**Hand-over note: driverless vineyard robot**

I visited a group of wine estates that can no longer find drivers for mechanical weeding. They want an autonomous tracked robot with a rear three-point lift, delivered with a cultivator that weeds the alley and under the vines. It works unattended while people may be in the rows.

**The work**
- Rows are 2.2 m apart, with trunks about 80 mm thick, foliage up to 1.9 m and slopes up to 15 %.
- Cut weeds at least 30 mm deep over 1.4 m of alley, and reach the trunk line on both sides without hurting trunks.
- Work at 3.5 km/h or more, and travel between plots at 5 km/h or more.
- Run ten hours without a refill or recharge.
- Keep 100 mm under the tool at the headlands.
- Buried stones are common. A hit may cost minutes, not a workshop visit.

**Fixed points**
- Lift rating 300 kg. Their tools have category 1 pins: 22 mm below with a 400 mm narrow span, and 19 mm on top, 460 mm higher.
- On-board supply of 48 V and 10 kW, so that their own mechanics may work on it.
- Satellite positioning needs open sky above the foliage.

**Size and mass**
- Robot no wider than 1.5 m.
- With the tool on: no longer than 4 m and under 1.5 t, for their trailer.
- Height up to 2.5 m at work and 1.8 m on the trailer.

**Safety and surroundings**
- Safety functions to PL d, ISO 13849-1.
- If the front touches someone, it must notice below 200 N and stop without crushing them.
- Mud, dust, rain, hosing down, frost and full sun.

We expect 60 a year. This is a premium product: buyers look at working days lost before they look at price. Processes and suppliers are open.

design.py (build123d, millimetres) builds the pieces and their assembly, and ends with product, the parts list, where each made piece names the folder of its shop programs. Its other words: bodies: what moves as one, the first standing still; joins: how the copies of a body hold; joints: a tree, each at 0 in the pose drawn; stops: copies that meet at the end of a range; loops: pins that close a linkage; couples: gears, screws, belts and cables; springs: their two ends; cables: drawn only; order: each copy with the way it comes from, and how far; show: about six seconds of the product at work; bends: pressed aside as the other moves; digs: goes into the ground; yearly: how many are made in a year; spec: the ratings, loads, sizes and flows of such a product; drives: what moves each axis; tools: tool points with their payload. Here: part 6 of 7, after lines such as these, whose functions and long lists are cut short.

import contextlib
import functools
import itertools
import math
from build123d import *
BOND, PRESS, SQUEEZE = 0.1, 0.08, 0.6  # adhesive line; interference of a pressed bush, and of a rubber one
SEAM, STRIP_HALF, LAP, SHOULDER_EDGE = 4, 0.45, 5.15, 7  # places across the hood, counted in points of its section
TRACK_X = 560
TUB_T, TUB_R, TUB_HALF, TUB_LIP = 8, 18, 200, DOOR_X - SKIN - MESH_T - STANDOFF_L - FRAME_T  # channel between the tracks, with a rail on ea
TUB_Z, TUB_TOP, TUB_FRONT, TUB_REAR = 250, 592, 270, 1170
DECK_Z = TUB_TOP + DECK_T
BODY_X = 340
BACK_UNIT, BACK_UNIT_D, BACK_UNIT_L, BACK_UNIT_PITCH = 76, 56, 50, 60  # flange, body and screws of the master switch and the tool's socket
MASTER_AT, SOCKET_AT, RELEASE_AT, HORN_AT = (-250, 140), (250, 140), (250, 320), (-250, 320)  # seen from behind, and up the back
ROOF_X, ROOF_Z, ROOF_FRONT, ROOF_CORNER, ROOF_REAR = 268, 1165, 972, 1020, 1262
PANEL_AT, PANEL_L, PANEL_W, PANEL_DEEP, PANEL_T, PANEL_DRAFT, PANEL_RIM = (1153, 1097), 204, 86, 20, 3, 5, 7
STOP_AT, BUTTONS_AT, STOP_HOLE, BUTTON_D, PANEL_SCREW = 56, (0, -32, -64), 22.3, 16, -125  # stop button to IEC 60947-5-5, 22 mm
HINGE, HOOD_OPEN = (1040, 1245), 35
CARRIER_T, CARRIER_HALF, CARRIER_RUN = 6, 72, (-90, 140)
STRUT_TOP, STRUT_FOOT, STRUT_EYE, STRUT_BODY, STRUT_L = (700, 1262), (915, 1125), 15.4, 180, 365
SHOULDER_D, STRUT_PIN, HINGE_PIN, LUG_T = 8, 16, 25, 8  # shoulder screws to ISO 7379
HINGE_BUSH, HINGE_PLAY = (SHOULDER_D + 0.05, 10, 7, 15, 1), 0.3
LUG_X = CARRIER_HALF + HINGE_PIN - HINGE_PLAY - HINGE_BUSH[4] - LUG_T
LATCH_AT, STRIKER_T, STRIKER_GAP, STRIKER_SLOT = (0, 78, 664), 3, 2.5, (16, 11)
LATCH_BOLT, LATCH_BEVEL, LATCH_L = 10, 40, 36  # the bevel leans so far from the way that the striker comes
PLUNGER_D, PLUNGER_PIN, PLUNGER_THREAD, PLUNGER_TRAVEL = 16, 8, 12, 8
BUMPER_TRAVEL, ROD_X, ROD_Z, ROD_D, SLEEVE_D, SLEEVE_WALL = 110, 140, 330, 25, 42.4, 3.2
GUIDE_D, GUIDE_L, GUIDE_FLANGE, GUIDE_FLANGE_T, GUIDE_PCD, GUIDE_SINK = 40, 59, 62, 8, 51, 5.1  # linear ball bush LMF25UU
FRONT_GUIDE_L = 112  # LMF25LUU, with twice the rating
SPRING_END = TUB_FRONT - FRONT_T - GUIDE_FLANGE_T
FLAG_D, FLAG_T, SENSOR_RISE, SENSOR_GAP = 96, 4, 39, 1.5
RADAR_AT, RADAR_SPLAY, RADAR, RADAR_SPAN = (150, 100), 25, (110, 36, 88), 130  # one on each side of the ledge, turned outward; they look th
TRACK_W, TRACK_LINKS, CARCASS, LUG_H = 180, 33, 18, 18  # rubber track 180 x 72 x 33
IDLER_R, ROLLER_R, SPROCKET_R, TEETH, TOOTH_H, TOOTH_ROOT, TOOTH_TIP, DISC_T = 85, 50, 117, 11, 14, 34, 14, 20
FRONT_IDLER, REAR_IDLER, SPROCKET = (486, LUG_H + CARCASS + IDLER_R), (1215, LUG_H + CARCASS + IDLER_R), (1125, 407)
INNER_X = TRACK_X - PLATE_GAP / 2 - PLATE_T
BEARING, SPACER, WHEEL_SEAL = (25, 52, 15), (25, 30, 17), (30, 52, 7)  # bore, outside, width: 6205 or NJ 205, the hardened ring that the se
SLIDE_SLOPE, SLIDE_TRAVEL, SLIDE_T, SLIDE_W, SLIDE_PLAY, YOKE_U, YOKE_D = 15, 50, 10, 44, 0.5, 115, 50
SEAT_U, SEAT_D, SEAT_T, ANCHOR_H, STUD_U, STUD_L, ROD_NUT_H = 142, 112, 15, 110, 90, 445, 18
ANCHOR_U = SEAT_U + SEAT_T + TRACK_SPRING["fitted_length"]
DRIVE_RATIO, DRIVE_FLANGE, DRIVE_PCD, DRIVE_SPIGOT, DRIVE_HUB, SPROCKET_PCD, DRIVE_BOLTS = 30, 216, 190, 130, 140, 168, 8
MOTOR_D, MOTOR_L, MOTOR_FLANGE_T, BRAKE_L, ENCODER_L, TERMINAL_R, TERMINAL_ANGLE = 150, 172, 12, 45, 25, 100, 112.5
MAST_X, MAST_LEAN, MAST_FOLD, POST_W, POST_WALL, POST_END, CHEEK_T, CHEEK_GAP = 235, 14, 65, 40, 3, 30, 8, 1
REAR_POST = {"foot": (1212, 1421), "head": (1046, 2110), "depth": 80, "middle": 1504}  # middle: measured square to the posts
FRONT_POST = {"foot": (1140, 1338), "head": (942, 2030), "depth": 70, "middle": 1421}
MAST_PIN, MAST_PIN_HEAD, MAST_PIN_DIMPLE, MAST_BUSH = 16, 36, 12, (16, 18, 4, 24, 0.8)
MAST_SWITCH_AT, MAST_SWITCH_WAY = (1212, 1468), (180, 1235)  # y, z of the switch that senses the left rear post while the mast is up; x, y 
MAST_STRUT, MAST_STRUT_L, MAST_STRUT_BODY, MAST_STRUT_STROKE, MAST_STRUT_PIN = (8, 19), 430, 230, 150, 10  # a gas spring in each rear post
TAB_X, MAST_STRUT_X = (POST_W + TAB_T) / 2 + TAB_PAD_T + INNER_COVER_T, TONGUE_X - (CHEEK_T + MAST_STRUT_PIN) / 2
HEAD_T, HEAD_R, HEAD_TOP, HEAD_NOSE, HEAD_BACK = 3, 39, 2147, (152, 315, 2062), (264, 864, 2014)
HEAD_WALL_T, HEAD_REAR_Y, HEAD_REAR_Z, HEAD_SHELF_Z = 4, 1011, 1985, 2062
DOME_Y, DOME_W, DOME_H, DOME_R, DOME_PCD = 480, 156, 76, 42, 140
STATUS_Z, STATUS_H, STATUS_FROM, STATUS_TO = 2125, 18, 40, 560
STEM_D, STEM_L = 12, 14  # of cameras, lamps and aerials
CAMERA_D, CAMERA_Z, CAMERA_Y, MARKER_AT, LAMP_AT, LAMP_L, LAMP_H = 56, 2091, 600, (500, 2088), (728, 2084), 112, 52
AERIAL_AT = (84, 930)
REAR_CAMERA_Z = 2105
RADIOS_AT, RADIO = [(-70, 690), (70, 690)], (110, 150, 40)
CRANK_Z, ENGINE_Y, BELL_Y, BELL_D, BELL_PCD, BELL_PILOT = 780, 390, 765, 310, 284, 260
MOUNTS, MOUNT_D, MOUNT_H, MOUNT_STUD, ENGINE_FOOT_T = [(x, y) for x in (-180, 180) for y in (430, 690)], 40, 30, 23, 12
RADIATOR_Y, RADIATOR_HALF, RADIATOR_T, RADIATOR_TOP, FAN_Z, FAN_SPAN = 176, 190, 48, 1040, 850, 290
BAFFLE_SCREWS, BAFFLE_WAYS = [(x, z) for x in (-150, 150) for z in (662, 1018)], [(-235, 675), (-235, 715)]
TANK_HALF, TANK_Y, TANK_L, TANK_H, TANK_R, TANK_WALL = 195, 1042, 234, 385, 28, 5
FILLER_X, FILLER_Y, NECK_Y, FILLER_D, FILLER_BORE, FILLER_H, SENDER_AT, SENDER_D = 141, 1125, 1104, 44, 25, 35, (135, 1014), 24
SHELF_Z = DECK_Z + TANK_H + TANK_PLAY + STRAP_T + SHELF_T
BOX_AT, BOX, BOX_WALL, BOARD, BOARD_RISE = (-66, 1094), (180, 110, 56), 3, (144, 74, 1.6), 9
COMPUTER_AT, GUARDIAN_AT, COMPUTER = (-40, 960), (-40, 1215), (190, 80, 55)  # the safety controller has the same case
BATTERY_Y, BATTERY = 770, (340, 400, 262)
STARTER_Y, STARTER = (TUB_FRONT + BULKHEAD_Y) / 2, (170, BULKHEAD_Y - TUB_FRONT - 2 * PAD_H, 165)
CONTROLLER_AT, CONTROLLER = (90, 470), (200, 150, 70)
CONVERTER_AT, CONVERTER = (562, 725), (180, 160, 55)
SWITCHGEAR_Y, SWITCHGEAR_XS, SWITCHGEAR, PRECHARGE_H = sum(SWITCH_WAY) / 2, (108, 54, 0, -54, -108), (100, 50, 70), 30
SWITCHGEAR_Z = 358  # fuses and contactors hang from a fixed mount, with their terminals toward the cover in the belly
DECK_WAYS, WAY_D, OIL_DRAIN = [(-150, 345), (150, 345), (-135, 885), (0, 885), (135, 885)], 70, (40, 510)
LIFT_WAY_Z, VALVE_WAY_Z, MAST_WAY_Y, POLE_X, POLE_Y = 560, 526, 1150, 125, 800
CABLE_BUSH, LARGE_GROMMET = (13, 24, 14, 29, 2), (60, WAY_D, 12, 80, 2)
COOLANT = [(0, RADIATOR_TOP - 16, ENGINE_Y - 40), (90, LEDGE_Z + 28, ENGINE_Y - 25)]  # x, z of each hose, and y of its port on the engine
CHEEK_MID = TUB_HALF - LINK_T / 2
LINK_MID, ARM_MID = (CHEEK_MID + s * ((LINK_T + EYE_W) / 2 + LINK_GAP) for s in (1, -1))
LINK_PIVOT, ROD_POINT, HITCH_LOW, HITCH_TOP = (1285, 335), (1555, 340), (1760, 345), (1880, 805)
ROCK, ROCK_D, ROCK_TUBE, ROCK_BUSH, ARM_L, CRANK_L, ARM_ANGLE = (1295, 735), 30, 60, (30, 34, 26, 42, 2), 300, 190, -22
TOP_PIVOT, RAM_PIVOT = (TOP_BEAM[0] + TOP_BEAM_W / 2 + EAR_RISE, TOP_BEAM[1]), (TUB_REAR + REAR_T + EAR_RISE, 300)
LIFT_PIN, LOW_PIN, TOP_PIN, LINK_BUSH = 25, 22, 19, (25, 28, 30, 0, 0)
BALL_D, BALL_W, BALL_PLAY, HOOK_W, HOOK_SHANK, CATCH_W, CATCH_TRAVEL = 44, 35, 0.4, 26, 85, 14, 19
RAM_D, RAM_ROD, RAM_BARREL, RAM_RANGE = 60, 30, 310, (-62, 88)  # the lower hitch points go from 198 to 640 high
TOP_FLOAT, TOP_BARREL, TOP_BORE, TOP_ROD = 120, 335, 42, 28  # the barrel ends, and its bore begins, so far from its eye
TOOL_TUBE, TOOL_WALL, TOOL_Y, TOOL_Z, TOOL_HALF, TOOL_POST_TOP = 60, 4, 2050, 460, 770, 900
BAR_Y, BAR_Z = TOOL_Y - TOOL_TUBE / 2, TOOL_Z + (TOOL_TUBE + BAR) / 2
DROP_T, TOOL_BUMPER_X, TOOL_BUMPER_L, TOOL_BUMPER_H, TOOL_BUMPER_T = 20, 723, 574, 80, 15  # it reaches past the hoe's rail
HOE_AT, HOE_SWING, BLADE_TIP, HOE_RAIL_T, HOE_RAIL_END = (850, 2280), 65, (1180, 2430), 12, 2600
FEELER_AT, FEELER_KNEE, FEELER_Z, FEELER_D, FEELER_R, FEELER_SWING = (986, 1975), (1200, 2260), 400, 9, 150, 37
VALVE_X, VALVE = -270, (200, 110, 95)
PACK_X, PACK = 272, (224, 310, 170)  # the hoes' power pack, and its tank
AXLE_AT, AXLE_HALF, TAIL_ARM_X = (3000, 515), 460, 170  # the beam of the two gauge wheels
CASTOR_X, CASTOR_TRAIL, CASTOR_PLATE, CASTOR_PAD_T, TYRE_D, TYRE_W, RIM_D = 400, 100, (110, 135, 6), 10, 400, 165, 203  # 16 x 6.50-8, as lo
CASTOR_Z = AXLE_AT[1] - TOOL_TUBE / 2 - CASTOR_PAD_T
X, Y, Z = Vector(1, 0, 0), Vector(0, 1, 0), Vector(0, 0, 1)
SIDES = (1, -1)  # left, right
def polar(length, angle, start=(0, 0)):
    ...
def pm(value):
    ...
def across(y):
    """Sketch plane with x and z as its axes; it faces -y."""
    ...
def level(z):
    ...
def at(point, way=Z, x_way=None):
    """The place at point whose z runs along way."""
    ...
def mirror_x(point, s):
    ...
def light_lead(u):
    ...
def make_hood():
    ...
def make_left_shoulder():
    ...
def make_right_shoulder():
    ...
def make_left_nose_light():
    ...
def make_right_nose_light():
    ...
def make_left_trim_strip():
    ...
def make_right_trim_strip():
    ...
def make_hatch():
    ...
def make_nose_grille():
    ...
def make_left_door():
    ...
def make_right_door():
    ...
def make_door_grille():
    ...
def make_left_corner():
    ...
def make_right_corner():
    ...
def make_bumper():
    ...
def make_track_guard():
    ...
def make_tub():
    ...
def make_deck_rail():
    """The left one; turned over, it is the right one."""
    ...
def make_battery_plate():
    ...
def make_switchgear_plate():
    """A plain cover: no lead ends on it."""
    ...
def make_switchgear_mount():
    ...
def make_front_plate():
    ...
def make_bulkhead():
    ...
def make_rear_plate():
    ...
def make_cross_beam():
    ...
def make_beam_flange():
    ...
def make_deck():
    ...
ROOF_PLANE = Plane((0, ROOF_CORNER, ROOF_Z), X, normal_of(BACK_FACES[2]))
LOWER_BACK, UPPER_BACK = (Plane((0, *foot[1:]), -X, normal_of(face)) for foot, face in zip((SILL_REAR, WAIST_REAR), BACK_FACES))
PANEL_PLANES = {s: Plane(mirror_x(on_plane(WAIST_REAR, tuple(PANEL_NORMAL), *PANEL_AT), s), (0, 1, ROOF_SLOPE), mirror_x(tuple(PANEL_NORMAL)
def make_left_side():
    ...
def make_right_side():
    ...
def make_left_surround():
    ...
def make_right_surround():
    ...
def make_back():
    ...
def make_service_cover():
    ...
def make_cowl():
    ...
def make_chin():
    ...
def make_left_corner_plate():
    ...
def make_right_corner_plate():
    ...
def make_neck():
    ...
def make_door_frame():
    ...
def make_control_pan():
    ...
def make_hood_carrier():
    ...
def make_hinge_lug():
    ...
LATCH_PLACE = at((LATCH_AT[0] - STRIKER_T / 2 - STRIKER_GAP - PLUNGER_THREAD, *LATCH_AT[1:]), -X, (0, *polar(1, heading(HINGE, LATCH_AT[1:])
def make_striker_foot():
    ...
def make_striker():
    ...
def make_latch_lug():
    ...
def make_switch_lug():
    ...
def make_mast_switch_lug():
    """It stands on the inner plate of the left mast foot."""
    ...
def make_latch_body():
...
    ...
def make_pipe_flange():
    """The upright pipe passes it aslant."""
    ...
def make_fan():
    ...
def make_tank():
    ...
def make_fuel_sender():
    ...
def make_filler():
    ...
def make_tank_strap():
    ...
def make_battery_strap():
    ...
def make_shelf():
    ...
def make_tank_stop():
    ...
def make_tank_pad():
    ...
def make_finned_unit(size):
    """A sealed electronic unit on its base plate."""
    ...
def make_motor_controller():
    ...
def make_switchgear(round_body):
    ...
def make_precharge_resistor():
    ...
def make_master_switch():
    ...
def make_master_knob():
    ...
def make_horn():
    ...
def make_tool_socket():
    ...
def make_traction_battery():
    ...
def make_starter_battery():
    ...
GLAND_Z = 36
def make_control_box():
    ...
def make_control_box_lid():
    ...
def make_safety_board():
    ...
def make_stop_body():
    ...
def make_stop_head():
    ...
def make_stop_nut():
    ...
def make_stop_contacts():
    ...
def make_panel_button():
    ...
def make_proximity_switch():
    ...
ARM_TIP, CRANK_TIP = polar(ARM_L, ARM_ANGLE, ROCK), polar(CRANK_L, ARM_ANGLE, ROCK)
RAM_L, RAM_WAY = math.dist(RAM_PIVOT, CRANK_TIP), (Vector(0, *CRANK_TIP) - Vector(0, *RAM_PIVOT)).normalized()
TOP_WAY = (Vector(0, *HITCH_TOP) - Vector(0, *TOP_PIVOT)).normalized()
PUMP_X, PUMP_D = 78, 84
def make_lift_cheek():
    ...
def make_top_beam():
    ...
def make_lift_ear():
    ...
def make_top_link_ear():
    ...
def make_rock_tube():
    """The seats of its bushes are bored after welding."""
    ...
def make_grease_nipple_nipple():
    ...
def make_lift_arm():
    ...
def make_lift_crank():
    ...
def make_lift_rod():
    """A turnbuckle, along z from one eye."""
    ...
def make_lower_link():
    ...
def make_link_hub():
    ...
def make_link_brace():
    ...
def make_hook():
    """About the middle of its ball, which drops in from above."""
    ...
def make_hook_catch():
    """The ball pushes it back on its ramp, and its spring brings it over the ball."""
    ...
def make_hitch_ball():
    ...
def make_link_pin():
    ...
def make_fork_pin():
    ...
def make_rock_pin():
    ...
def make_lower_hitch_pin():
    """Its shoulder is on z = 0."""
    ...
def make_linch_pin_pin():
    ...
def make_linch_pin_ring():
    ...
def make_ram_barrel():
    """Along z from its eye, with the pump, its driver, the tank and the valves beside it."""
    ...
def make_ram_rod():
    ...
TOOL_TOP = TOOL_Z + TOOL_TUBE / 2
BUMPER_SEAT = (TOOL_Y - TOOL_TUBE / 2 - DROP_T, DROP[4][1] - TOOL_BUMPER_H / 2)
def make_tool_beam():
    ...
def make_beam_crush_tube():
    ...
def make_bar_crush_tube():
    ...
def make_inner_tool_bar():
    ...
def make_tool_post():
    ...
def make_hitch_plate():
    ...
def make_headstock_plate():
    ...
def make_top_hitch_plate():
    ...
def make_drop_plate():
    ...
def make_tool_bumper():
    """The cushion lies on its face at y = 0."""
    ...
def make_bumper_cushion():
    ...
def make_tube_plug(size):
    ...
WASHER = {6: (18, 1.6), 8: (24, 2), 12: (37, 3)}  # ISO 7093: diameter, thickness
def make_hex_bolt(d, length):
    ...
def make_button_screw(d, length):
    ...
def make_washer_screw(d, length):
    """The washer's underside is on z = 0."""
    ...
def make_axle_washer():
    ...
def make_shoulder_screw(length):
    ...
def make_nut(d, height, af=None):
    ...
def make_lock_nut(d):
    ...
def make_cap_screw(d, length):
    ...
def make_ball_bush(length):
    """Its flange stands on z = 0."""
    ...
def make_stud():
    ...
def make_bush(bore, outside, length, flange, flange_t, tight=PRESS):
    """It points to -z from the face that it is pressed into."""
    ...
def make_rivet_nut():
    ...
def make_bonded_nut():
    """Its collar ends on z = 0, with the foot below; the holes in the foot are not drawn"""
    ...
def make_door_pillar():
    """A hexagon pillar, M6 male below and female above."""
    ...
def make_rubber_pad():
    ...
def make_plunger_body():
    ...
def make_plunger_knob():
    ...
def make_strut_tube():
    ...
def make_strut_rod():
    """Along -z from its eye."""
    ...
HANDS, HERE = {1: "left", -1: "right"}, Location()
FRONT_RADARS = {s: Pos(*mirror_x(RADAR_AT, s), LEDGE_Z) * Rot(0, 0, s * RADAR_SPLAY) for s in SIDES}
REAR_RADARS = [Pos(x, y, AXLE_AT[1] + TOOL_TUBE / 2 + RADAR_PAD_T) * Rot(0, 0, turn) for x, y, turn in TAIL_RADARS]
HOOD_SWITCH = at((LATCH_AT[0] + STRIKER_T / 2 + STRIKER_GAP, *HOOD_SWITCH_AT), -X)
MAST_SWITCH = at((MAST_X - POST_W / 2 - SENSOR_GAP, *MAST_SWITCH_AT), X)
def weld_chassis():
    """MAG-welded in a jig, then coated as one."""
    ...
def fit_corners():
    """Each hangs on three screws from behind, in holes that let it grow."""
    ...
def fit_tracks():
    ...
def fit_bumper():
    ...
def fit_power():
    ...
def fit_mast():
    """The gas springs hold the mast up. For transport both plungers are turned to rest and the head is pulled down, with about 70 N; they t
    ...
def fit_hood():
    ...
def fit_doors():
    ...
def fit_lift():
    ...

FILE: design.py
TRACK_WHEELS, LINCH_RINGS = {1: [], -1: []}, []
weld_chassis()
fit_corners()
fit_tracks()
fit_bumper()
fit_power()
fit_mast()
fit_hood()
fit_doors()
fit_lift()

# ---------------------------------------------------------------- joints, springs and drives
JOINTS, LOOPS, COUPLES, STOPS, SPRINGS, DRIVES = [], [], [], [], [], []


def hinge(name, on, moves, x, point, axis=X, **more):
    JOINTS.append({"name": name, "type": "hinge", "on": on, "moves": moves, "at": [x, *point], "axis": list(axis), **more})


def slide(name, on, moves, point, axis, limits, **more):
    JOINTS.append({"name": name, "type": "slide", "on": on, "moves": moves, "at": list(point), "axis": list(Vector(axis).normalized()), "range": list(limits), **more})


def loop(a, b, x, point):
    LOOPS.append({"between": [a, b], "at": [x, *point], "axis": list(X)})


def stop(joint, value, a, b):
    STOPS.append({"joint": joint, "at": value, "between": [a, b]})


slide("bumper", "frame", "bumper", (0, ROD_START, ROD_Z), Y, (0, BUMPER_TRAVEL))
stop("bumper", 0, "Rod flag-1", "Ball bush-1")
stop("bumper", BUMPER_TRAVEL, "Stop sleeve-1", "Long ball bush-1")
slide("hood latch", "frame", "hood latch", LATCH_AT, -X, (0, PLUNGER_TRAVEL))
slide("hood release", "frame", "hood release", LOWER_BACK.from_local_coords(RELEASE_AT), LOWER_BACK.z_dir, (0, PLUNGER_TRAVEL))
COUPLES.append({"follows": "hood latch", "drive": "hood release", "ratio": 1, "cable": True})
hinge("hood", "frame", "hood", 0, HINGE, -X, range=[0, HOOD_OPEN], after={"hood release": PLUNGER_TRAVEL}, holds_by=["Strut rod-1", "Strut tube-1"])
stop("hood", 0, "Striker-1", "Rubber pad-5")
stop("hood", HOOD_OPEN, "Hood carrier-1", "Cowl-1")
JOINTS.append({"name": "master switch", "type": "hinge", "on": "frame", "moves": "master switch", "at": list(LOWER_BACK.from_local_coords(MASTER_AT)), "axis": list(LOWER_BACK.z_dir), "range": [0, 90]})
hinge("ram pivot", "frame", "ram barrel", 0, RAM_PIVOT)
slide("lift", "ram barrel", "ram rod", (0, *CRANK_TIP), RAM_WAY, RAM_RANGE)
hinge("rock shaft", "frame", "rock shaft", 0, ROCK)
loop("ram rod", "rock shaft", 0, CRANK_TIP)
hinge("lower links", "frame", "lower links", 0, LINK_PIVOT)
hinge("top link", "frame", "top link", 0, TOP_PIVOT)
slide("top link float", "top link", "top link slider", (0, *HITCH_TOP), TOP_WAY, (-TOP_FLOAT, TOP_FLOAT), after={"lift": RAM_RANGE[1]}, holds_by="load")
DRIVES.append({"joint": "lift", "by": ["Ram barrel-1", "Ram rod-1"], "rated": 23000, "peak": 23500, "speed": 30, "brake": True})
for n, (s, hand) in enumerate(HANDS.items(), 1):
    x = s * TRACK_X
    hinge(f"{hand} track", "frame", f"{hand} sprocket", x, SPROCKET)
    hinge(f"{hand} rotor", "frame", f"{hand} rotor", x, SPROCKET)
    COUPLES.append({"follows": f"{hand} rotor", "drive": f"{hand} track", "ratio": DRIVE_RATIO, "between": [f"Reducer sun-{n}", f"Reducer hub-{n}"], "unit": True})
    DRIVES.append({"joint": f"{hand} track", "by": [f"Motor stator-{n}", f"Motor rotor-{n}"], "rated": 540, "peak": 850, "speed": 760, "brake": True})
    slide(f"{hand} tensioner", "frame", f"{hand} tensioner", (x, *FRONT_IDLER), SLIDE_WAY, (0, SLIDE_TRAVEL))
    stop(f"{hand} tensioner", 0, f"Nut M20-{2 * n}", f"Spring anchor-{n}")
    stop(f"{hand} tensioner", SLIDE_TRAVEL, f"Spring seat-{n}", f"Spring guide-{n}")
    SPRINGS.append({"copy": f"Track spring-{n}", "from": [f"{hand} tensioner", [x, *slide_point(SEAT_U + SEAT_T)]], "to": ["frame", [x, *slide_point(ANCHOR_U)]]})
    for body, centre, rim in TRACK_WHEELS[s]:
        hinge(body, f"{hand} tensioner" if centre == FRONT_IDLER else "frame", body, x, centre)
        COUPLES.append({"follows": body, "drive": f"{hand} track", "between": [rim, f"Sprocket-{n}"], "belt": f"Track-{n}"})
    SPRINGS.append({"copy": f"Bumper spring-{n}", "from": ["bumper", [s * ROD_X, ROD_START, ROD_Z]], "to": ["frame", [s * ROD_X, SPRING_END, ROD_Z]]})
    slide(f"{hand} hook catch", "lower links", f"{hand} hook catch", (s * LINK_MID, *HITCH_LOW), -Y, (0, CATCH_TRAVEL))
    hinge(f"{hand} hoe", "tool", f"{hand} blade", s * HOE_AT[0], (HOE_AT[1], TOOL_Z), Z * s, range=[0, HOE_SWING])
    DRIVES.append({"joint": f"{hand} hoe", "by": [f"{hand.title()} hoe-1", f"{hand.title()} blade-1"], "rated": 400, "peak": 425, "speed": 400})
    hinge(f"{hand} feeler", "tool", f"{hand} feeler", s * FEELER_AT[0], (FEELER_AT[1], TOOL_Z), Z * s, range=[0, FEELER_SWING], holds_by="load")
    hinge(f"{hand} castor", "tool", f"{hand} castor", s * CASTOR_X, (AXLE_AT[0], CASTOR_Z), Z, holds_by="load")
    hinge(f"{hand} gauge wheel", f"{hand} castor", f"{hand} gauge wheel", s * CASTOR_X, (AXLE_AT[0] + CASTOR_TRAIL, TYRE_D / 2))
    hinge(f"{hand} lift rod", "rock shaft", f"{hand} lift rod", s * CHEEK_MID, ARM_TIP)
    loop(f"{hand} lift rod", "lower links", s * CHEEK_MID, ROD_POINT)
    x = s * (CARRIER_HALF + LUG_X) / 2
    hinge(f"{hand} strut foot", "frame", f"{hand} strut rod", x, STRUT_FOOT)
    slide(f"{hand} strut", f"{hand} strut rod", f"{hand} strut tube", (x, *STRUT_FOOT), Vector(0, *STRUT_TOP) - Vector(0, *STRUT_FOOT), (0, round(STRUT_L - math.dist(STRUT_TOP, STRUT_FOOT))))
    loop(f"{hand} strut tube", "hood", x, STRUT_TOP)
    x, lock = s * MAST_X, {f"{side_name} mast lock": PLUNGER_TRAVEL for side_name in HANDS.values()}
    fold = {"range": [0, MAST_FOLD], "after": lock, "holds_by": ["Plunger knob-1", "Front post-1"]} if s == 1 else {}
    hinge("mast" if s == 1 else f"{hand} rear post", "frame", f"{hand} rear post", x, REAR_POST["foot"], **fold)
    hinge(f"{hand} front post", "frame", f"{hand} front post", x, FRONT_POST["foot"])
    slide(f"{hand} mast lock", f"{hand} rear post", f"{hand} mast lock", (x, *LOCK), -X * s, (0, PLUNGER_TRAVEL))
    slide(f"{hand} stop button", "frame", f"{hand} stop button", PANEL_PLANES[s].from_local_coords((STOP_AT, 0)), -PANEL_PLANES[s].z_dir, (0, 5))
    loop(f"{hand} front post", "head", x, FRONT_POST["head"])
    x, spare = x + MAST_STRUT_X, round(MAST_STRUT_L - math.dist(TONGUE, REAR_POST["head"]))
    hinge(f"{hand} mast strut foot", f"{hand} front post", f"{hand} mast strut rod", x, TONGUE)
    slide(f"{hand} mast strut", f"{hand} mast strut rod", f"{hand} mast strut tube", (x, *TONGUE), Vector(0, *REAR_POST["head"]) - Vector(0, *TONGUE), (spare - MAST_STRUT_STROKE, spare))
    loop(f"{hand} mast strut tube", "head", x, REAR_POST["head"])
hinge("head", "left rear post", "head", MAST_X, REAR_POST["head"])
loop("right rear post", "head", -MAST_X, REAR_POST["head"])
stop("mast", 0, "Rubber pad-3", "Front post-1")
stop("mast", MAST_FOLD, "Foot web-1", "Front post-1")
hinge("hitch", "lower links", "tool", 0, HITCH_LOW)
loop("top link slider", "tool", 0, HITCH_TOP)
JOINTS += LINCH_RINGS


def driven(*turns):
    """The tracks at these turns of their sprockets, and the gauge wheels that roll with them."""
    ratio = (2 * SPROCKET_R + CARCASS) / TYRE_D
    return {f"{hand} {joint}": round(turn * share) for hand, turn in zip(HANDS.values(), turns) for joint, share in (("track", 1), ("gauge wheel", ratio))}


def lifted(*strokes):
    """The ram at each of these strokes in turn, while the top link floats and the castors stay on the ground."""
    floats = {RAM_RANGE[0]: -38.8, -25: -17.2, 0: 0, 30: 19.5, 60: 34.5, 74: 37.5, RAM_RANGE[1]: 35}
    return [{"move": {"lift": stroke, "top link float": floats[stroke]}, "seconds": 0.3, "steady": True} for stroke in strokes]


def hoes(share):
    """Feelers and blades, swung back round a trunk by this share."""
    return {f"{hand} {joint}": share * swing for hand in HANDS.values() for joint, swing in (("feeler", FEELER_SWING), ("hoe", HOE_SWING))}


# ---------------------------------------------------------------- cables and hoses
# 48 V bus, insulated from the frame: battery (300 A, 550 A for 10 s, 400 A fuse inside) -> master switch -> main fuse holder, in 70 mm2. From there:
#   250 A fuse <- rectifier (210 A) <- generator (10 kW, three phases of 170 A in 70 mm2), which follows the limits that the BMS sends over CAN;
#   25 A fuse -> converter;
#   300 A fuse -> two contactors in series -> both motor controllers (100 A, 200 A peak each) and the pump fuse holder: 50 A -> the lift's driver (35 A, 6 mm2),
#   100 A -> tool socket -> the hoes' power pack (75 A, 16 mm2). The first contactor closes a second before the other, and the resistor across that one precharges the bus.
#   Each motor takes three phases of 50 mm2 and an encoder lead from its controller.
# 12 V rail: converter (50 A, fused outputs) -> starter battery and starter, fan (10 A), safety board (15 A: safety controller, radars, horn, relays, both brakes and
#   the hoes' solenoids), computer (20 A). The master switch turns it off.
#   The computer feeds the nose lights, the fan's speed input, the engine's sensors and, through the front posts, the head: the receiver with
#   its antenna and aerials, and the lamp driver with the lamps and cameras. Over CAN it commands the motor controllers, the rectifier, the lift's driver (pump,
#   valves and position sensor) and, through the tool socket, the power pack and the valve block, whose module holds a hoe in while its feeler is 2 degrees or more off its rest.
# Stop circuit (PL d): the safety controller reads, on two channels each, both stop buttons, both bumper switches, both tool bumpers, the hood switch, the mast switch, the five radars
#   (two in the nose, three on the tool's tail), the remote stop and the motors' encoders, and also the master switch, the computer's enable and the reset buttons.
#   Its five outputs each drive a force-guided relay on the safety board: one for each contactor, one for the engine's fuel solenoid, one for both brake coils (5 A) and
#   one for the valve block's solenoids (5 A). The brakes' relay is fed through the first contactor's and the solenoids' through the second's, so each has two contacts
#   in series; each relay and contactor is read back by itself. At a stop the contactors cut the drives, the lift and the pump; the brakes close, whatever the
#   motors feed back; the hoes' valves centre, and the dump valve empties the accumulator into the tank. Nothing starts again before a reset button is pressed.
#   The horn sounds for 3 s before the robot moves off, and while it reverses or turns on the spot.
# Speeds, which the safety controller watches; a person in the field that applies stops the robot:
#   forward in the open, 6 km/h (stop in 0.4 m), with a field 2.6 m wide and 2 m long; the two radars cover 2.1 m of width at the bumper's face;
#   forward in a row, 4 km/h (stop in 0.21 m), with a field 1.6 m wide and 1.5 m long, which passes between the vines;
#   else 2 km/h: that stop takes 80 mm, of the bumper's 110 and the cushions' 90;
#   in reverse 2 km/h, and in a turn 12 degrees a second (2 km/h at the tail), with a field of 1 m behind the tool and along its sides.
#   Without the tail's radars on the bus, it reverses only while the remote's button is held.
#   Unless the mast switch senses the upright post, it moves in any direction only while that button is held.
# Thin cables hold all the cores of their unit. Lugs, plugs, hose clamps, the seals in the large grommets and the ties that hold the cables every 250 mm are not drawn
CABLES = []
LIVE, DARK = "orange rubber", "black rubber"
FAN_LEAD_Y = FAN_Y + 85  # the fan's leads cross between it and the engine


def cable(d, finish, *way):
    """Along these corners, each bent at a little over three diameters; a body's name holds for the corners after it."""
    body, corners = "frame", []
    for item in way:
        if isinstance(item, str):
            body = item
        else:
            corners.append((body, Vector(item)))
    ways = [(b[1] - a[1]).normalized() for a, b in zip(corners, corners[1:])]
    through = [(*corners[0], ways[0])]
    for (body, corner), before, after in zip(corners[1:], ways, ways[1:]):
        reach = max(3.4 * d * math.tan(math.radians(before.get_angle(after)) / 2), 2)
        through += [(body, corner - before * reach, before), (body, corner + after * reach, after)]
    through.append((*corners[-1], ways[-1]))
    CABLES.append({"d": d, "finish": finish, "through": [[body, list(point), list(onward)] for body, point, onward in through]})


def on_back(point, inward, rise=0):
    """Behind a unit in the back."""
    return LOWER_BACK.from_local_coords((point[0], point[1] + rise, -inward))


def radar_lead(place, x, out):
    """Out of a plug in a radar's back."""
    return [Plane(place).from_local_coords((x, RADAR[1] / 2 + reach, 62)) for reach in (0, out)]


def wire_bus():
    pole, stud, fore, aft = TUB_Z + TUB_T + BATTERY[2] + 9, SWITCHGEAR_Z - SWITCHGEAR[2] - 8, SWITCHGEAR_Y - 15, SWITCHGEAR_Y + 15
    face, block_front, (fuse, first, second, resistor, pump_fuse) = SWITCHGEAR_Y - SWITCHGEAR[1] / 2, TUB_REAR - CONTROLLER[2] - 42, SWITCHGEAR_XS
    x, rear = TUB_LIP - 24, CONVERTER_AT[0] + CONVERTER[1] / 2

    def to_back(point, rise, way):
        """Up through the deck, beside the tank, to a unit in the back."""
        lead, lane = on_back(point, BACK_UNIT_L + 45, rise), math.copysign(TANK_HALF + 27, way[0])
        return (*way, lead.Z), (lane, 925, lead.Z), (lane, 1070, lead.Z), lead, on_back(point, BACK_UNIT_L, rise)

    cable(14, LIVE, (POLE_X, POLE_Y + 13, pole), (122, 893, pole), *to_back(MASTER_AT, 14, (122, 893)))
    cable(14, LIVE, (fuse + 2, fore - 6, stud), (146, 1000, stud), (146, 1000, 545), (146, 878, 545), *to_back(MASTER_AT, -14, (146, 878)))
    cable(14, LIVE, (fuse - 6, aft, stud), (first + 6, aft, stud))
    cable(14, LIVE, (first - 5, fore + 3, stud), (second + 5, aft - 3, stud))
    cable(10, LIVE, (second - 6, fore, stud - 3), (pump_fuse + 6, fore, stud - 3))
    for y in (fore, aft):
        cable(4, LIVE, (second - 6, y, stud + 6), (resistor, y, stud + 6), (resistor, y, SWITCHGEAR_Z - PRECHARGE_H))
    cable(14, LIVE, (second, fore - 6, stud), (second, 998, stud), (-40, 998, 460), (-40, block_front, 460))
    cable(14, DARK, (9 - POLE_X, POLE_Y + 9, pole), (-70, 855, pole), (-70, 1010, pole), (-70, block_front, 515))
    for finish, z, d in ((LIVE, 435, 12), (DARK, 465, 12), (DARK, 495, 6)):
        cable(d, finish, (-25, 1080, z), (25, 1080, z))
    for z, rib in ((CRANK_Z - 36, 112), (CRANK_Z - 18, 118), (CRANK_Z, 122)):
        cable(14, LIVE, (-rib, 820, z), (-x, 820, z), (-x, rear, z))
    cable(14, LIVE, (-x, rear, 700), (-x, 770, 700), (-122, 874, 700), (-122, 874, 548), (fuse - 12, 998, 548), (fuse - 12, 998, 313), (fuse - 12, face + 25, 313))
    cable(14, DARK, (-x, rear, 680), (-x, 790, 680), (-147, 874, 680), (-147, 874, pole), (-POLE_X - 4, POLE_Y + 12, pole))
    cable(6, LIVE, (fuse + 14, face + 25, 328), (fuse + 14, 1003, 328), (fuse + 14, 1003, 575), (140, 906, 575), (140, 906, 670), (x, 780, 670), (x, rear, 670))
    cable(6, DARK, (150, block_front, 440), (150, 1032, 440), (150, 1032, 568), (150, 902, 568), (150, 902, 680), (x, 790, 680), (x, rear, 680))
    cable(9, LIVE, (pump_fuse - 10, face + 25, 318), (pump_fuse - 10, 1008, 318), (pump_fuse - 10, 1008, 572), (-124, 902, 572), *to_back(SOCKET_AT, 14, (-124, 902)))
    cable(9, DARK, (-145, block_front, 440), (-145, 1022, 440), (-145, 1022, 565), (-145, 900, 565), *to_back(SOCKET_AT, -14, (-145, 900)))
    pump = Plane(at((0, *RAM_PIVOT), RAM_WAY))
    for finish, way, y, start in ((LIVE, 3.1, 1014, (pump_fuse + 8, face + 25, 318)), (DARK, -3.1, 1032, (pump_fuse + 18, block_front, 440))):
        cable(6, finish, start, (start[0], y, start[2]), (start[0], y, 480), (way, y, LIFT_WAY_Z), (way, 1230, LIFT_WAY_Z),
              "ram barrel", pump.from_local_coords((PUMP_X + 2 * way, -95, 280)), pump.from_local_coords((PUMP_X + 2 * way, -PUMP_D / 2, 280)))


def wire_power():
    for s in SIDES:
        def at_motor(x, r, turn=0):
            return s * x, *polar(r, TERMINAL_ANGLE + turn, SPROCKET)

        back, block_side = INNER_X - MOTOR_L, CONTROLLER_AT[0] + 65
        for turn in (-7, 0, 7):
            cable(12, LIVE, at_motor(back + 20, TERMINAL_R + 10, turn), at_motor(block_side, TERMINAL_R + 10, turn))
        x = back - BRAKE_L - ENCODER_L / 2
        cable(6, DARK, at_motor(x, 32), at_motor(x, TERMINAL_R - 14), at_motor(block_side, TERMINAL_R - 14))
    x, front = TUB_LIP - 24, CONVERTER_AT[0] - CONVERTER[1] / 2
    minus, plus = ((s * 55, STARTER_Y - 40, TUB_Z + STARTER[2] + 18) for s in SIDES)
    cable(12, LIVE, plus, (*plus[:2], 490), (-35, 470, 515), (-135, 470, 520), (-135, 345, 525), (-135, 345, CRANK_Z + 20), (-125, BELL_Y - 210, CRANK_Z + 20))
    cable(12, DARK, minus, (*minus[:2], 490), (35, 470, 515), (135, 470, 520), (135, 345, 525), (135, 345, CRANK_Z - 20), (105, ENGINE_Y - 10, CRANK_Z + 30))  # the engine's earth
    for finish, pole, y, z in ((LIVE, plus, 330, 705), (DARK, minus, 360, 725)):
        cable(7, finish, (x, front, z), (x, y, z), (160, y, z), (160, y, 505), (pole[0], pole[1] + 90, 500), (pole[0], pole[1] + 9, pole[2] - 6))
    cable(6, DARK, (x, front, 770), (x, FAN_LEAD_Y, 770), (30, FAN_LEAD_Y, FAN_Z), (30, FAN_Y + 60, FAN_Z))

def wire_controls():
    z, plug, top, under = SHELF_Z + GLAND_Z, SHELF_Z + 25, SHELF_Z + COMPUTER[2], TUB_TOP - 14
    front, rear, (box_x, box_y) = COMPUTER_AT[1] - COMPUTER[1] / 2, COMPUTER_AT[1] + COMPUTER[1] / 2, BOX_AT
    block_front, supply, (fore, aft) = TUB_REAR - CONTROLLER[2] - 42, (TUB_LIP - 24, CONVERTER_AT[0] + CONVERTER[1] / 2), (DECK_WAYS[-1][1] + y for y in (-7, 7))

    def from_board(s, y, out):
        """From the board's plug out through a gland."""
        end = box_x + s * BOX[0] / 2
        return (box_x + s * (BOARD[0] / 2 - 10), box_y + y, SHELF_Z + BOARD_RISE + 6), (end - s * 10, box_y + y, z), (end + s * out, box_y + y, z)

    def from_end(s, y, rise=0):
        """Out of an end of the safety controller."""
        return [(GUARDIAN_AT[0] + s * (COMPUTER[0] / 2 - 22 + out), GUARDIAN_AT[1] + y, plug + rise) for out in (0, 45 if s > 0 else 80)]

    def from_top(x, y):
        """From the top of the safety controller, over the computer and down in front of the tank."""
        return (x, GUARDIAN_AT[1] - y + fore, top), (x, GUARDIAN_AT[1] - y + fore, top + 50 - y + fore), (x, y, top + 50 - y + fore)

    cable(8, DARK, *from_board(1, -33, 55), (105, 905, z), (105, 905, 800), (supply[0], 800, 770), (*supply, 770))
    cable(8, DARK, (*supply, 785), (supply[0], 790, 785), (90, 892, 830), (90, 892, plug - 4), (75, COMPUTER_AT[1], plug - 4), (COMPUTER_AT[0] + COMPUTER[0] / 2 - 22, COMPUTER_AT[1], plug - 4))
    cable(7, DARK, *from_board(1, 33, 60), *from_end(1, -28, 11)[::-1])
    cable(6, DARK, (-5, rear - 15, top), (-5, rear - 15, top + 42), (-5, GUARDIAN_AT[1], top + 42), (-5, GUARDIAN_AT[1], top))
    for y, way, x, contactor in ((-33, aft, 60, SWITCHGEAR_XS[1]), (-11, fore, 20, SWITCHGEAR_XS[2])):
        high, low = z + 45, under - 12 * (way == fore)
        cable(6, DARK, *from_board(-1, y, 50), (box_x - BOX[0] / 2 - 50, box_y + y, high), (7, way + 50, high), (7, way, high), (7, way, low), (x, 1012, low), (x, 1012, 318), (contactor + 6, SWITCHGEAR_Y - 23, 318))
    cable(6, DARK, *from_board(-1, 11, 70), (-226, 860, 900), (-200, 530, 880), (-145, 530, 880))
    valves = (SOCKET_AT[0] - 18, SOCKET_AT[1])
    cable(6, DARK, *from_board(-1, 33, 85), (-BODY_X + 95, 1105, 800), on_back(valves, BACK_UNIT_L + 25), on_back(valves, BACK_UNIT_L))  # the solenoids' supply
    for s in SIDES:  # each brake has its own lead from the safety board
        x, lane, high, way = s * (INNER_X - MOTOR_L - BRAKE_L / 2), box_x + BOX[0] / 2 + 45 + 6 * s, z + 75 + 4 * s, (s * 14, DECK_WAYS[-1][1])
        coil, wall = (polar(r, TERMINAL_ANGLE + 8, SPROCKET) for r in (63.5, TERMINAL_R - 14))
        cable(6, DARK, *from_board(1, s * 11, 45 + 6 * s), (lane, box_y + s * 11, high), (*way, high), (*way, under - 22), (s * 174, 985, under - 22), (s * 174, *wall), (x, *wall), (x, *coil))
    cable(4, DARK, *from_end(1, 12, -8), (225, 1175, 950), on_back(HORN_AT, BACK_UNIT_L + 25), on_back(HORN_AT, BACK_UNIT_L))
    tail, (x, y) = Plane(MAST_SWITCH).from_local_coords((0, 0, -52)), MAST_SWITCH_WAY
    cable(5, DARK, (0, y, top), (0, y, top + 84), (x, y, top + 84), (x, y, 1370), (tail.X - 25, tail.Y, 1430), tail - X * 25, tail)
    cable(6, DARK, *from_top(21, aft), (21, aft, under), (110, 1030, under), (110, 1030, 515), (110, block_front, 515))
    x, low = BAFFLE_WAYS[1]
    cable(5, DARK, *from_end(-1, -28), (-250, 1130, 885), (-250, 400, 885), (x, 260, low - 3), (x, 152, low - 3), *radar_lead(FRONT_RADARS[-1], -25, 30)[::-1])
    cable(5, DARK, *radar_lead(FRONT_RADARS[-1], 25, 30), *radar_lead(FRONT_RADARS[1], -25, 30)[::-1])
    tail = Plane(HOOD_SWITCH).from_local_coords((0, 0, -52))
    cable(5, DARK, *from_end(-1, -28, -8), (-244, 1130, 877), (-244, 400, 877), (x, 260, low + 3), (x, 156, low + 3), (x + 60, 156, 745), (tail.X + 22, 156, 745), (tail.X + 22, tail.Y, 745), tail + X * 22, tail)
    for s, hand in HANDS.items():
        panel_back, unit = PANEL_PLANES[s].offset(-PANEL_DEEP), MASTER_AT if s > 0 else SOCKET_AT
        cable(7, DARK, *from_end(s, 0, 11), panel_back.from_local_coords((STOP_AT, 0, -85)), panel_back.from_local_coords((STOP_AT, 0, -47)))
        cable(6, DARK, from_end(s, 25)[0], (s * 205, 1240, plug), (s * 275, 1125, 800), on_back((unit[0] - s * 18, unit[1]), BACK_UNIT_L + 25), on_back((unit[0] - s * 18, unit[1]), BACK_UNIT_L))
        for k, x in enumerate(BUTTONS_AT):
            lane = s * 55 - 45 + 6 * k
            end = [(s * 185, 1050 + 6 * k, z + 40), (lane, rear + 20, z + 70), (lane, rear + 20, plug), (lane, rear, plug)] if k else from_end(s, -14, 11)[::-1]  # the first is the reset button
            cable(4, DARK, panel_back.from_local_coords((x, 0, -30)), panel_back.from_local_coords((x, 0, -52)), *end)
        cable(5, DARK, *from_top(s * 21, fore), (s * 21, fore, under), (s * ROD_X, 700, under), (s * (ROD_X + 10), 300, under - 20), (s * ROD_X, 300, ROD_Z + SENSOR_RISE), (s * ROD_X, ROD_END - SENSOR_GAP - 52, ROD_Z + SENSOR_RISE))
        low, high = (post_point(FRONT_POST["middle"] + u, post_run(FRONT_POST[end]) + w) for end, u, w in (("foot", -17, -20), ("head", 15, 10)))
        radio = FLOOR_PLANE.from_local_coords((s * RADIOS_AT[1][0], floor_run(RADIOS_AT[1][1]) + RADIO[1] / 2, HEAD_T + 22))
        start = (-20, rear - 20) if s > 0 else (-90, GUARDIAN_AT[1])  # the receiver's harness, with the remote stop, goes by way of the safety controller
        cable(10, DARK, (*start, top), (*start, top + 65), (s * MAST_X, MAST_WAY_Y, top + 70), (s * MAST_X, MAST_WAY_Y, 1215),
              f"{hand} front post", (s * MAST_X, *low), (s * MAST_X, *high), "head", (s * HEAD_WAY[0], 900, HEAD_WAY[1]), (s * HEAD_WAY[0], 835, HEAD_WAY[1]), radio + Y * 45, radio)
        lit = light_lead(s * SEAM)
        cable(4, DARK, (s * 5 - 45, front, plug), (s * 5 - 45, front - 22, plug), (s * 5 - 45, 900, 1150), (s * 25, 900, 1215), (s * 25, 1030, 1215), "hood", (s * 25, 1030, 1270), (s * 40, 560, 1270), (s * 170, 330, 1170), (s * 222, 190, 1132), (s * 222, 145, 1088), lit.offset(-40).origin, lit.origin)
    cable(6, DARK, (-21, front, plug), (-21, aft, plug), (-21, aft, under), (-105, 1030, under), (-105, 1030, 515), (-105, block_front, 515))
    cable(5, DARK, (-7, front, plug + 12), (-7, fore, plug + 12), (-7, fore, 530), (0, POLE_Y + 10, 530))
    pump = Plane(at((0, *RAM_PIVOT), RAM_WAY))
    cable(6, DARK, (-7, front, plug), (-7, aft, plug), (-7, aft, under), (0, 990, under), (0, 990, VALVE_WAY_Z), (0, 1225, VALVE_WAY_Z),
          "ram barrel", pump.from_local_coords((PUMP_X, -85, 175)), pump.from_local_coords((PUMP_X, -40, 175)))
    cable(8, DARK, (-70, front, plug), (-70, 870, plug), (-185, 800, 925), (-185, 505, 900), (-145, 505, 900))
    cable(6, DARK, (-90, front, plug), (-90, 880, plug), (-215, 840, 900), (-TUB_LIP + 30, 600, 860), (-TUB_LIP + 30, 600, CONVERTER_AT[1] + CONVERTER[0] / 2 - 22))
    cable(4, DARK, (-102, front, plug), (-102, 890, plug), (-200, 850, FAN_Z), (-200, FAN_LEAD_Y, FAN_Z), (-30, FAN_LEAD_Y, FAN_Z), (-30, FAN_Y + 60, FAN_Z))
    cable(4, DARK, (SENDER_AT[0] - 10, SENDER_AT[1], DECK_Z + TANK_H + 10), (105, SENDER_AT[1], plug - 8), (28, rear + 20, plug - 8), (28, rear, plug - 8))


def wire_tool():
    box_x, box_z, rear = VALVE_X - VALVE[0] / 2, TOOL_TOP + VALVE[2], TOOL_Y + VALVE[1] - 30
    cable(22, DARK, on_back(SOCKET_AT, -96), on_back(SOCKET_AT, -170), "right lift rod", (-300, 1620, 470), "tool", (box_x + 28, 1880, box_z + 10), (box_x + 28, BAR_Y, box_z + 10))
    for finish, rise in ((LIVE, 5), (DARK, -5)):
        z, motor = box_z + 10 + rise, 760 + 2 * rise
        cable(9, finish, "tool", (box_x + 28, rear, z), (box_x + 28, 2200, z), (70 - 2 * rise, 2200, z), (70 - 2 * rise, TOOL_Y + 210, motor), (PACK_X - 105, TOOL_Y + 210, motor))
    behind, left, right = REAR_RADARS
    cable(5, DARK, "tool", (box_x + 10, rear, box_z + 20), (box_x + 10, 2780, box_z + 20), (-225, 2880, box_z + 30), *radar_lead(right, 25, 35)[::-1])
    cable(5, DARK, "tool", *radar_lead(right, -25, 40), *radar_lead(behind, 25, 35)[::-1])
    cable(5, DARK, "tool", *radar_lead(behind, -25, 35), *radar_lead(left, 25, 40)[::-1])
    for y in (rear - 32, rear - 10):  # pressure and return
        cable(18, DARK, "tool", (VALVE_X + VALVE[0] / 2 - 11, y, box_z - 30), (VALVE_X + VALVE[0] / 2 - 11, y, 635), (PACK_X - PACK[0] / 2, y, 635))
    for s in SIDES:
        x, y = s * FEELER_AT[0], FEELER_AT[1]
        cable(5, DARK, "tool", (x, y, 520), (x, y, 560), (s * 780, 1990, 560), (box_x + 28 + s * 10, 1990, 560), (box_x + 28 + s * 10, BAR_Y, 560))
        x, (y, z), lane = s * TOOL_BUMPER_X, BUMPER_SEAT, 2105 + 4 * s
        cable(5, DARK, "tool", (x, y, z), (x, lane, z), (s * 560, lane, 440), (box_x - 25, lane, 440), (box_x - 25, lane, box_z), (box_x, lane, box_z))
        for step in (0, 22):
            x = VALVE_X + s * (40 + step)
            cable(16, DARK, "tool", (x, rear, TOOL_TOP + 30), (x, rear + 110, TOOL_TOP + 30), (x + s * 90, 2420 + step, 720), (s * (HOE_AT[0] - 60), 2420 + step, 720),
                  (s * (HOE_AT[0] - 40 + step), 2440, 545), (s * (HOE_AT[0] - 20 + step), HOE_AT[1] + 62, 535))


def wire_head():
    for s in SIDES:
        leads = [(band_plane(s, CAMERA_Y, CAMERA_Z), STEM_L), (band_plane(s, *MARKER_AT), STEM_L), (band_plane(s, *LAMP_AT), 45), (band_plane(s, STATUS_TO - 12, STATUS_Z), 0)]
        leads += [(across(HEAD_NOSE[1]), STEM_L, CAMERA_Z), (level(HEAD_TOP + HEAD_T), 0, DOME_Y)][s > 0:][:1]
        for k, (plane, depth, *rise) in enumerate(leads):
            x = RADIOS_AT[0][0] if (k, s) == (4, 1) else 100 - 14 * k  # the antenna's lead goes to the receiver, the others to the lamp driver
            start, end = FLOOR_PLANE.from_local_coords((x, floor_run(RADIOS_AT[1][1] - 20 + 12 * s), HEAD_T + RADIO[2])), plane.from_local_coords((0, sum(rise), -depth))
            cable(4, DARK, "head", start, (start.X, start.Y, 2104 + 4 * k), *([(0, 400, 2118)] if k == 4 and s < 0 else []), end - plane.z_dir * 30, end)
        start = FLOOR_PLANE.from_local_coords((RADIOS_AT[0][0] + s * 15, floor_run(RADIOS_AT[1][1] + 50), HEAD_T + RADIO[2]))
        cable(4, DARK, "head", start, (start.X, start.Y, 2105), (*mirror_x(AERIAL_AT, s), 2105), (*mirror_x(AERIAL_AT, s), HEAD_SHELF_Z + STEM_L))
    start = FLOOR_PLANE.from_local_coords((RADIOS_AT[1][0], floor_run(RADIOS_AT[1][1] + 50), HEAD_T + RADIO[2]))
    cable(4, DARK, "head", start, (start.X, start.Y, REAR_CAMERA_Z), (0, 900, REAR_CAMERA_Z), (0, HEAD_REAR_Y + HEAD_WALL_T - STEM_L, REAR_CAMERA_Z))
    bar, start = Plane(POCKET_PLACE * LIGHT_BAR_PLACE), FLOOR_PLANE.from_local_coords((30, floor_run(RADIOS_AT[1][1]) - RADIO[1] / 2, HEAD_T + 20))
    cable(4, DARK, "head", start, start - FLOOR_WAY * 20, bar.from_local_coords((0, 0, -STEM_L - 20)), bar.from_local_coords((0, 0, -STEM_L)))


def lay_hoses():
    for x, z, y in COOLANT:
        cable(26, DARK, (x, CORE_BACK + 28, z), (x, y, z))
    cable(FILLER_D, DARK, (FILLER_X, NECK_Y, DECK_Z + TANK_H + FILLER_H), ROOF_PLANE.from_local_coords((FILLER_X, FILLER_Y - ROOF_CORNER, -24)))
    for step in pm(5):  # fuel feed and return
        x, y = SENDER_AT[0] + step, SENDER_AT[1]
        cable(8, DARK, (x, y, DECK_Z + TANK_H + 14), (x, y, 1075), (75 + step, 950, 1075), (60 + step, 860, 1075), (step - 112, 770, 960), (step - 112, 640, 960), (step - 112, ENGINE_Y + 160, 920))
    cable(16, DARK, (*OIL_DRAIN, DECK_Z + MOUNT_H), (*OIL_DRAIN, TUB_Z - 20))  # the sump is drained from under the belly
    latch, lead = Plane(LATCH_PLACE).from_local_coords((0, 0, LATCH_L)), on_back(RELEASE_AT, 90)
    x, z = BAFFLE_WAYS[0]
    cable(5, DARK, "hood latch", latch, "frame", latch - X * 20, (latch.X - 20, 154, z), (x, 154, z), (x, 250, z), (lead.X, 400, lead.Z), lead, "hood release", on_back(RELEASE_AT, 30))


wire_bus()
wire_power()
wire_controls()
wire_tool()
wire_head()
lay_hoses()


if __name__ == "__main__":
    tub = make_tub()
    bulkhead = make_bulkhead()
    switchgear_mount = make_switchgear_mount()
    deck_rail = make_deck_rail()
    front_plate = make_front_plate()
    rear_plate = make_rear_plate()
    cross_beam = make_cross_beam()
    beam_flange = make_beam_flange()
    lift_cheek = make_lift_cheek()
    top_beam = make_top_beam()
    top_link_ear = make_top_link_ear()
    lift_ear_piece = make_lift_ear()
    door_frame = make_door_frame()
    back = make_back()
    chin = make_chin()
    weld_nut = make_nut(6, 5)
    wing_tab = make_wing_tab()
    left_side = make_left_side()
    left_surround = make_left_surround()
    left_corner_plate = make_left_corner_plate()
    right_side = make_right_side()
    right_surround = make_right_surround()
    right_corner_plate = make_right_corner_plate()
    latch_lug = make_latch_lug()
    switch_lug = make_switch_lug()
    mast_switch_lug = make_mast_switch_lug()
    neck = make_neck()
    cowl = make_cowl()
    hinge_lug = make_hinge_lug()
    mast_foot = make_mast_foot()
    foot_web = make_foot_web()
    left_corner = make_left_corner()
    bonded_nut = make_bonded_nut()
    washer_screw_m6x16 = make_washer_screw(6, 16)
    screw_m6x8 = make_button_screw(6, 8)
    right_corner = make_right_corner()
    large_grommet = make_bush(*LARGE_GROMMET, SQUEEZE)
    inner_plate = make_inner_plate()
    track_tie = make_track_tie()
    spring_anchor = make_spring_anchor()
    spring_guide = make_spring_guide()
    outer_plate = make_outer_plate()
    front_guard_bracket = make_front_guard_bracket()
    rear_guard_bracket = make_rear_guard_bracket()
    guard_spine = make_guard_spine()
    yoke = make_yoke()
    tension_rod = make_stud()
    nut_m20 = make_nut(20, ROD_NUT_H)
    spring_seat = make_spring_seat()
    track_spring = make_track_spring()
    lock_nut_m20 = make_lock_nut(20)
    idler_hub = make_idler_hub()
    idler_disc = make_idler_disc()
    idler_bearing_inner_ring = make_ring(33.6, BEARING[0], BEARING[2])
    idler_bearing_outer_ring = make_ring(BEARING[1], 33.7, BEARING[2])
    wheel_seal = make_wheel_seal()
    front_wheel_spacer = make_front_wheel_spacer()
    front_axle_piece = make_front_axle()
    slide_cover = make_slide_cover()
    bolt_m12x25 = make_hex_bolt(12, 25)
    slide_bar = make_slide_bar()
    wheel_spacer = make_wheel_spacer()
    axle_sleeve = make_axle_sleeve()
    axle = make_axle()
    roller = make_roller()
    bearing_inner_ring = make_ring(33.6, BEARING[0], BEARING[2])
    bearing_outer_ring = make_ring(BEARING[1], 33.7, BEARING[2])
    axle_washer = make_axle_washer()
    window_plug = make_window_plug()
    reducer_spindle = make_reducer_spindle()
    reducer_hub = make_reducer_hub()
    reducer_sun = make_reducer_sun()
    cap_screw_m10x25 = make_cap_screw(10, 25)
    motor_stator = make_motor_stator()
    motor_rotor = make_motor_rotor()
    motor_brake = make_motor_brake()
    motor_encoder = make_motor_encoder()
    pilot_ring = make_pilot_ring()
    bolt_m10x40 = make_hex_bolt(10, 40)
    sprocket = make_sprocket()
    bolt_m10x35 = make_hex_bolt(10, 35)
    track = make_track()
    sprocket_cover = make_sprocket_cover()
    track_guard = make_track_guard()
    washer_screw_m6x12 = make_washer_screw(6, 12)
    long_ball_bush = make_ball_bush(FRONT_GUIDE_L)
    cap_screw_m5x10 = make_cap_screw(5, 10)
    ball_bush = make_ball_bush(GUIDE_L)
    bumper_switch = make_proximity_switch()
    switch_nut = make_nut(12, 6)
    bumper_crossbar = make_bumper_crossbar()
    bumper_gusset = make_bumper_gusset()
    bumper_pad = make_bumper_pad()
    apron_strip = make_apron_strip()
    stop_sleeve = make_stop_sleeve()
    bumper_rod = make_bumper_rod()
    bolt_m12x30 = make_hex_bolt(12, 30)
    bumper_spring = make_bumper_spring()
    lower_apron = make_lower_apron()
    bumper = make_bumper()
    rivet_nut = make_rivet_nut()
    bolt_m8x25 = make_hex_bolt(8, 25)
    rod_flag = make_rod_flag()
    bolt_m12x20 = make_hex_bolt(12, 20)
    upper_apron = make_upper_apron()
    washer_screw_m6x10 = make_washer_screw(6, 10)
    cable_bush = make_bush(*CABLE_BUSH, SQUEEZE)
    master_switch = make_master_switch()
    master_knob = make_master_knob()
    screw_m4x8 = make_button_screw(4, 8)
    tool_socket = make_tool_socket()
    horn = make_horn()
    release_body = make_release_body()
    release_knob = make_release_knob()
    button_nut = make_nut(BUTTON_D, 3, 19)
    motor_controller = make_motor_controller()
    bolt_m6x16 = make_hex_bolt(6, 16)
    traction_battery = make_traction_battery()
    bolt_m8x16 = make_hex_bolt(8, 16)
    rubber_pad = make_rubber_pad()
    battery_plate = make_battery_plate()
    starter_battery = make_starter_battery()
    battery_strap = make_battery_strap()
    bolt_m8x12 = make_hex_bolt(8, 12)
    main_fuse = make_switchgear(False)
    contactor = make_switchgear(True)
    precharge_resistor = make_precharge_resistor()
    pump_fuse = make_switchgear(False)
    bolt_m6x12 = make_hex_bolt(6, 12)
    switchgear_plate = make_switchgear_plate()
    deck = make_deck()
    bolt_m8x20 = make_hex_bolt(8, 20)
    tank = make_tank()
    fuel_sender = make_fuel_sender()
    tank_strap = make_tank_strap()
    shelf = make_shelf()
    tank_stop = make_tank_stop()
    tank_pad = make_tank_pad()
    computer = make_finned_unit(COMPUTER)
    safety_controller = make_finned_unit(COMPUTER)
    control_box = make_control_box()
    safety_board = make_safety_board()
    screw_m3x8 = make_button_screw(3, 8)
    control_box_lid = make_control_box_lid()
    screw_m4x12 = make_button_screw(4, 12)
    service_cover = make_service_cover()
    filler = make_filler()
    converter = make_finned_unit(CONVERTER)
    generator_controller = make_finned_unit(CONVERTER)
    engine_mount = make_engine_mount()
    engine = make_engine()
    generator = make_generator()
    bolt_m10x30 = make_hex_bolt(10, 30)
    silencer = make_silencer()
    air_filter = make_air_filter()
    lock_nut_m8 = make_lock_nut(8)
    exhaust_hose = make_exhaust_hose()
    exhaust_clamp = make_exhaust_clamp()
    tail_pipe = make_tail_pipe()
    pipe_flange = make_pipe_flange()
    radiator = make_radiator()
    shroud = make_shroud()
    fan = make_fan()
    baffle = make_baffle()
    baffle_seal = make_baffle_seal()
    radar = make_radar()
    control_pan = make_control_pan()
    stop_body = make_stop_body()
    stop_head = make_stop_head()
    stop_nut = make_stop_nut()
    stop_contacts = make_stop_contacts()
    panel_button = make_panel_button()
    red_button = make_panel_button()
    front_post = make_front_post()
    strut_tongue = make_strut_tongue()
    mast_bush = make_bush(*MAST_BUSH)
    mast_pin = make_mast_pin()
    washer_screw_m8x12 = make_washer_screw(8, 12)
    mast_strut_tube = make_mast_strut_tube()
    mast_strut_rod = make_mast_strut_rod()
    mast_strut_pin = make_shoulder_screw(MAST_STRUT_PIN)
    rear_post = make_rear_post()
    lock_pad = make_lock_pad()
    outer_post_cover = make_outer_post_cover()
    inner_post_cover = make_inner_post_cover()
    lock_tab = make_lock_tab()
    head_band = make_head_band()
    head_floor = make_head_floor()
    head_rim = make_head_rim()
    head_bulkhead = make_head_bulkhead()
    head_shelf = make_head_shelf()
    inner_head_cheek = make_inner_head_cheek()
    head_back = make_head_back()
    outer_head_cheek = make_outer_head_cheek()
    light_pocket = make_light_pocket()
    light_bar = make_light_bar()
    thin_nut_m12 = make_nut(12, 6)
    camera = make_camera()
    marker_lamp = make_marker_lamp()
    aerial = make_aerial()
    work_lamp = make_work_lamp()
    work_lamp_lens = make_lamp_lens()
    lock_nut_m4 = make_lock_nut(4)
    status_light = make_status_light()
    receiver = make_radio()
    screw_m5x12 = make_button_screw(5, 12)
    lamp_driver = make_radio()
    head_lid = make_head_lid()
    dome_piece = make_dome()
    screw_m6x12 = make_button_screw(6, 12)
    plunger_body = make_plunger_body()
    plunger_knob = make_plunger_knob()
    screw_m8x8 = make_button_screw(8, 8)
    latch_body = make_latch_body()
    latch_bolt = make_latch_bolt()
    hood_switch = make_proximity_switch()
    mast_switch = make_proximity_switch()
    hinge_bush = make_bush(*HINGE_BUSH)
    strut_tube = make_strut_tube()
    strut_rod = make_strut_rod()
    strut_pin = make_shoulder_screw(STRUT_PIN)
    hood = make_hood()
    nose_grille = make_nose_grille()
    striker_foot = make_striker_foot()
    striker = make_striker()
    left_shoulder = make_left_shoulder()
    left_nose_light = make_left_nose_light()
    left_trim_strip = make_left_trim_strip()
    right_shoulder = make_right_shoulder()
    right_nose_light = make_right_nose_light()
    right_trim_strip = make_right_trim_strip()
    hood_carrier = make_hood_carrier()
    hatch = make_hatch()
    screw_m6x16 = make_button_screw(6, 16)
    hinge_pin = make_shoulder_screw(HINGE_PIN)
    door_pillar = make_door_pillar()
    door_grille = make_door_grille()
    left_door = make_left_door()
    right_door = make_right_door()
    rock_tube = make_rock_tube()
    lift_crank = make_lift_crank()
    lift_arm = make_lift_arm()
    rock_bush = make_bush(*ROCK_BUSH)
    grease_nipple = make_grease_nipple_nipple()
    rock_pin = make_rock_pin()
    washer_m12 = make_ring(WASHER[12][0], 13, WASHER[12][1])
    ram_barrel = make_ram_barrel()
    ram_rod = make_ram_rod()
    fork_pin = make_fork_pin()
    link_brace = make_link_brace()
    lower_link = make_lower_link()
    link_hub = make_link_hub()
    hook = make_hook()
    hook_catch = make_hook_catch()
    link_bush = make_bush(*LINK_BUSH)
    link_pin = make_link_pin()
    lift_rod = make_lift_rod()
    tool_beam_piece = make_tool_beam()
    beam_crush_tube = make_beam_crush_tube()

    tool_post = make_tool_post()
    headstock_plate = make_headstock_plate()
    top_hitch_plate = make_top_hitch_plate()
    hitch_plate = make_hitch_plate()
    drop_plate = make_drop_plate()
    tool_bumper = make_tool_bumper()
    beam_plug = make_tube_plug(TOOL_TUBE)
    bumper_cushion = make_bumper_cushion()
    lower_hitch_pin = make_lower_hitch_pin()
    hitch_ball = make_hitch_ball()
    linch_pin_piece = make_linch_pin_pin()
    linch_ring = make_linch_pin_ring()
    inner_tool_bar = make_inner_tool_bar()
    bar_crush_tube = make_bar_crush_tube()
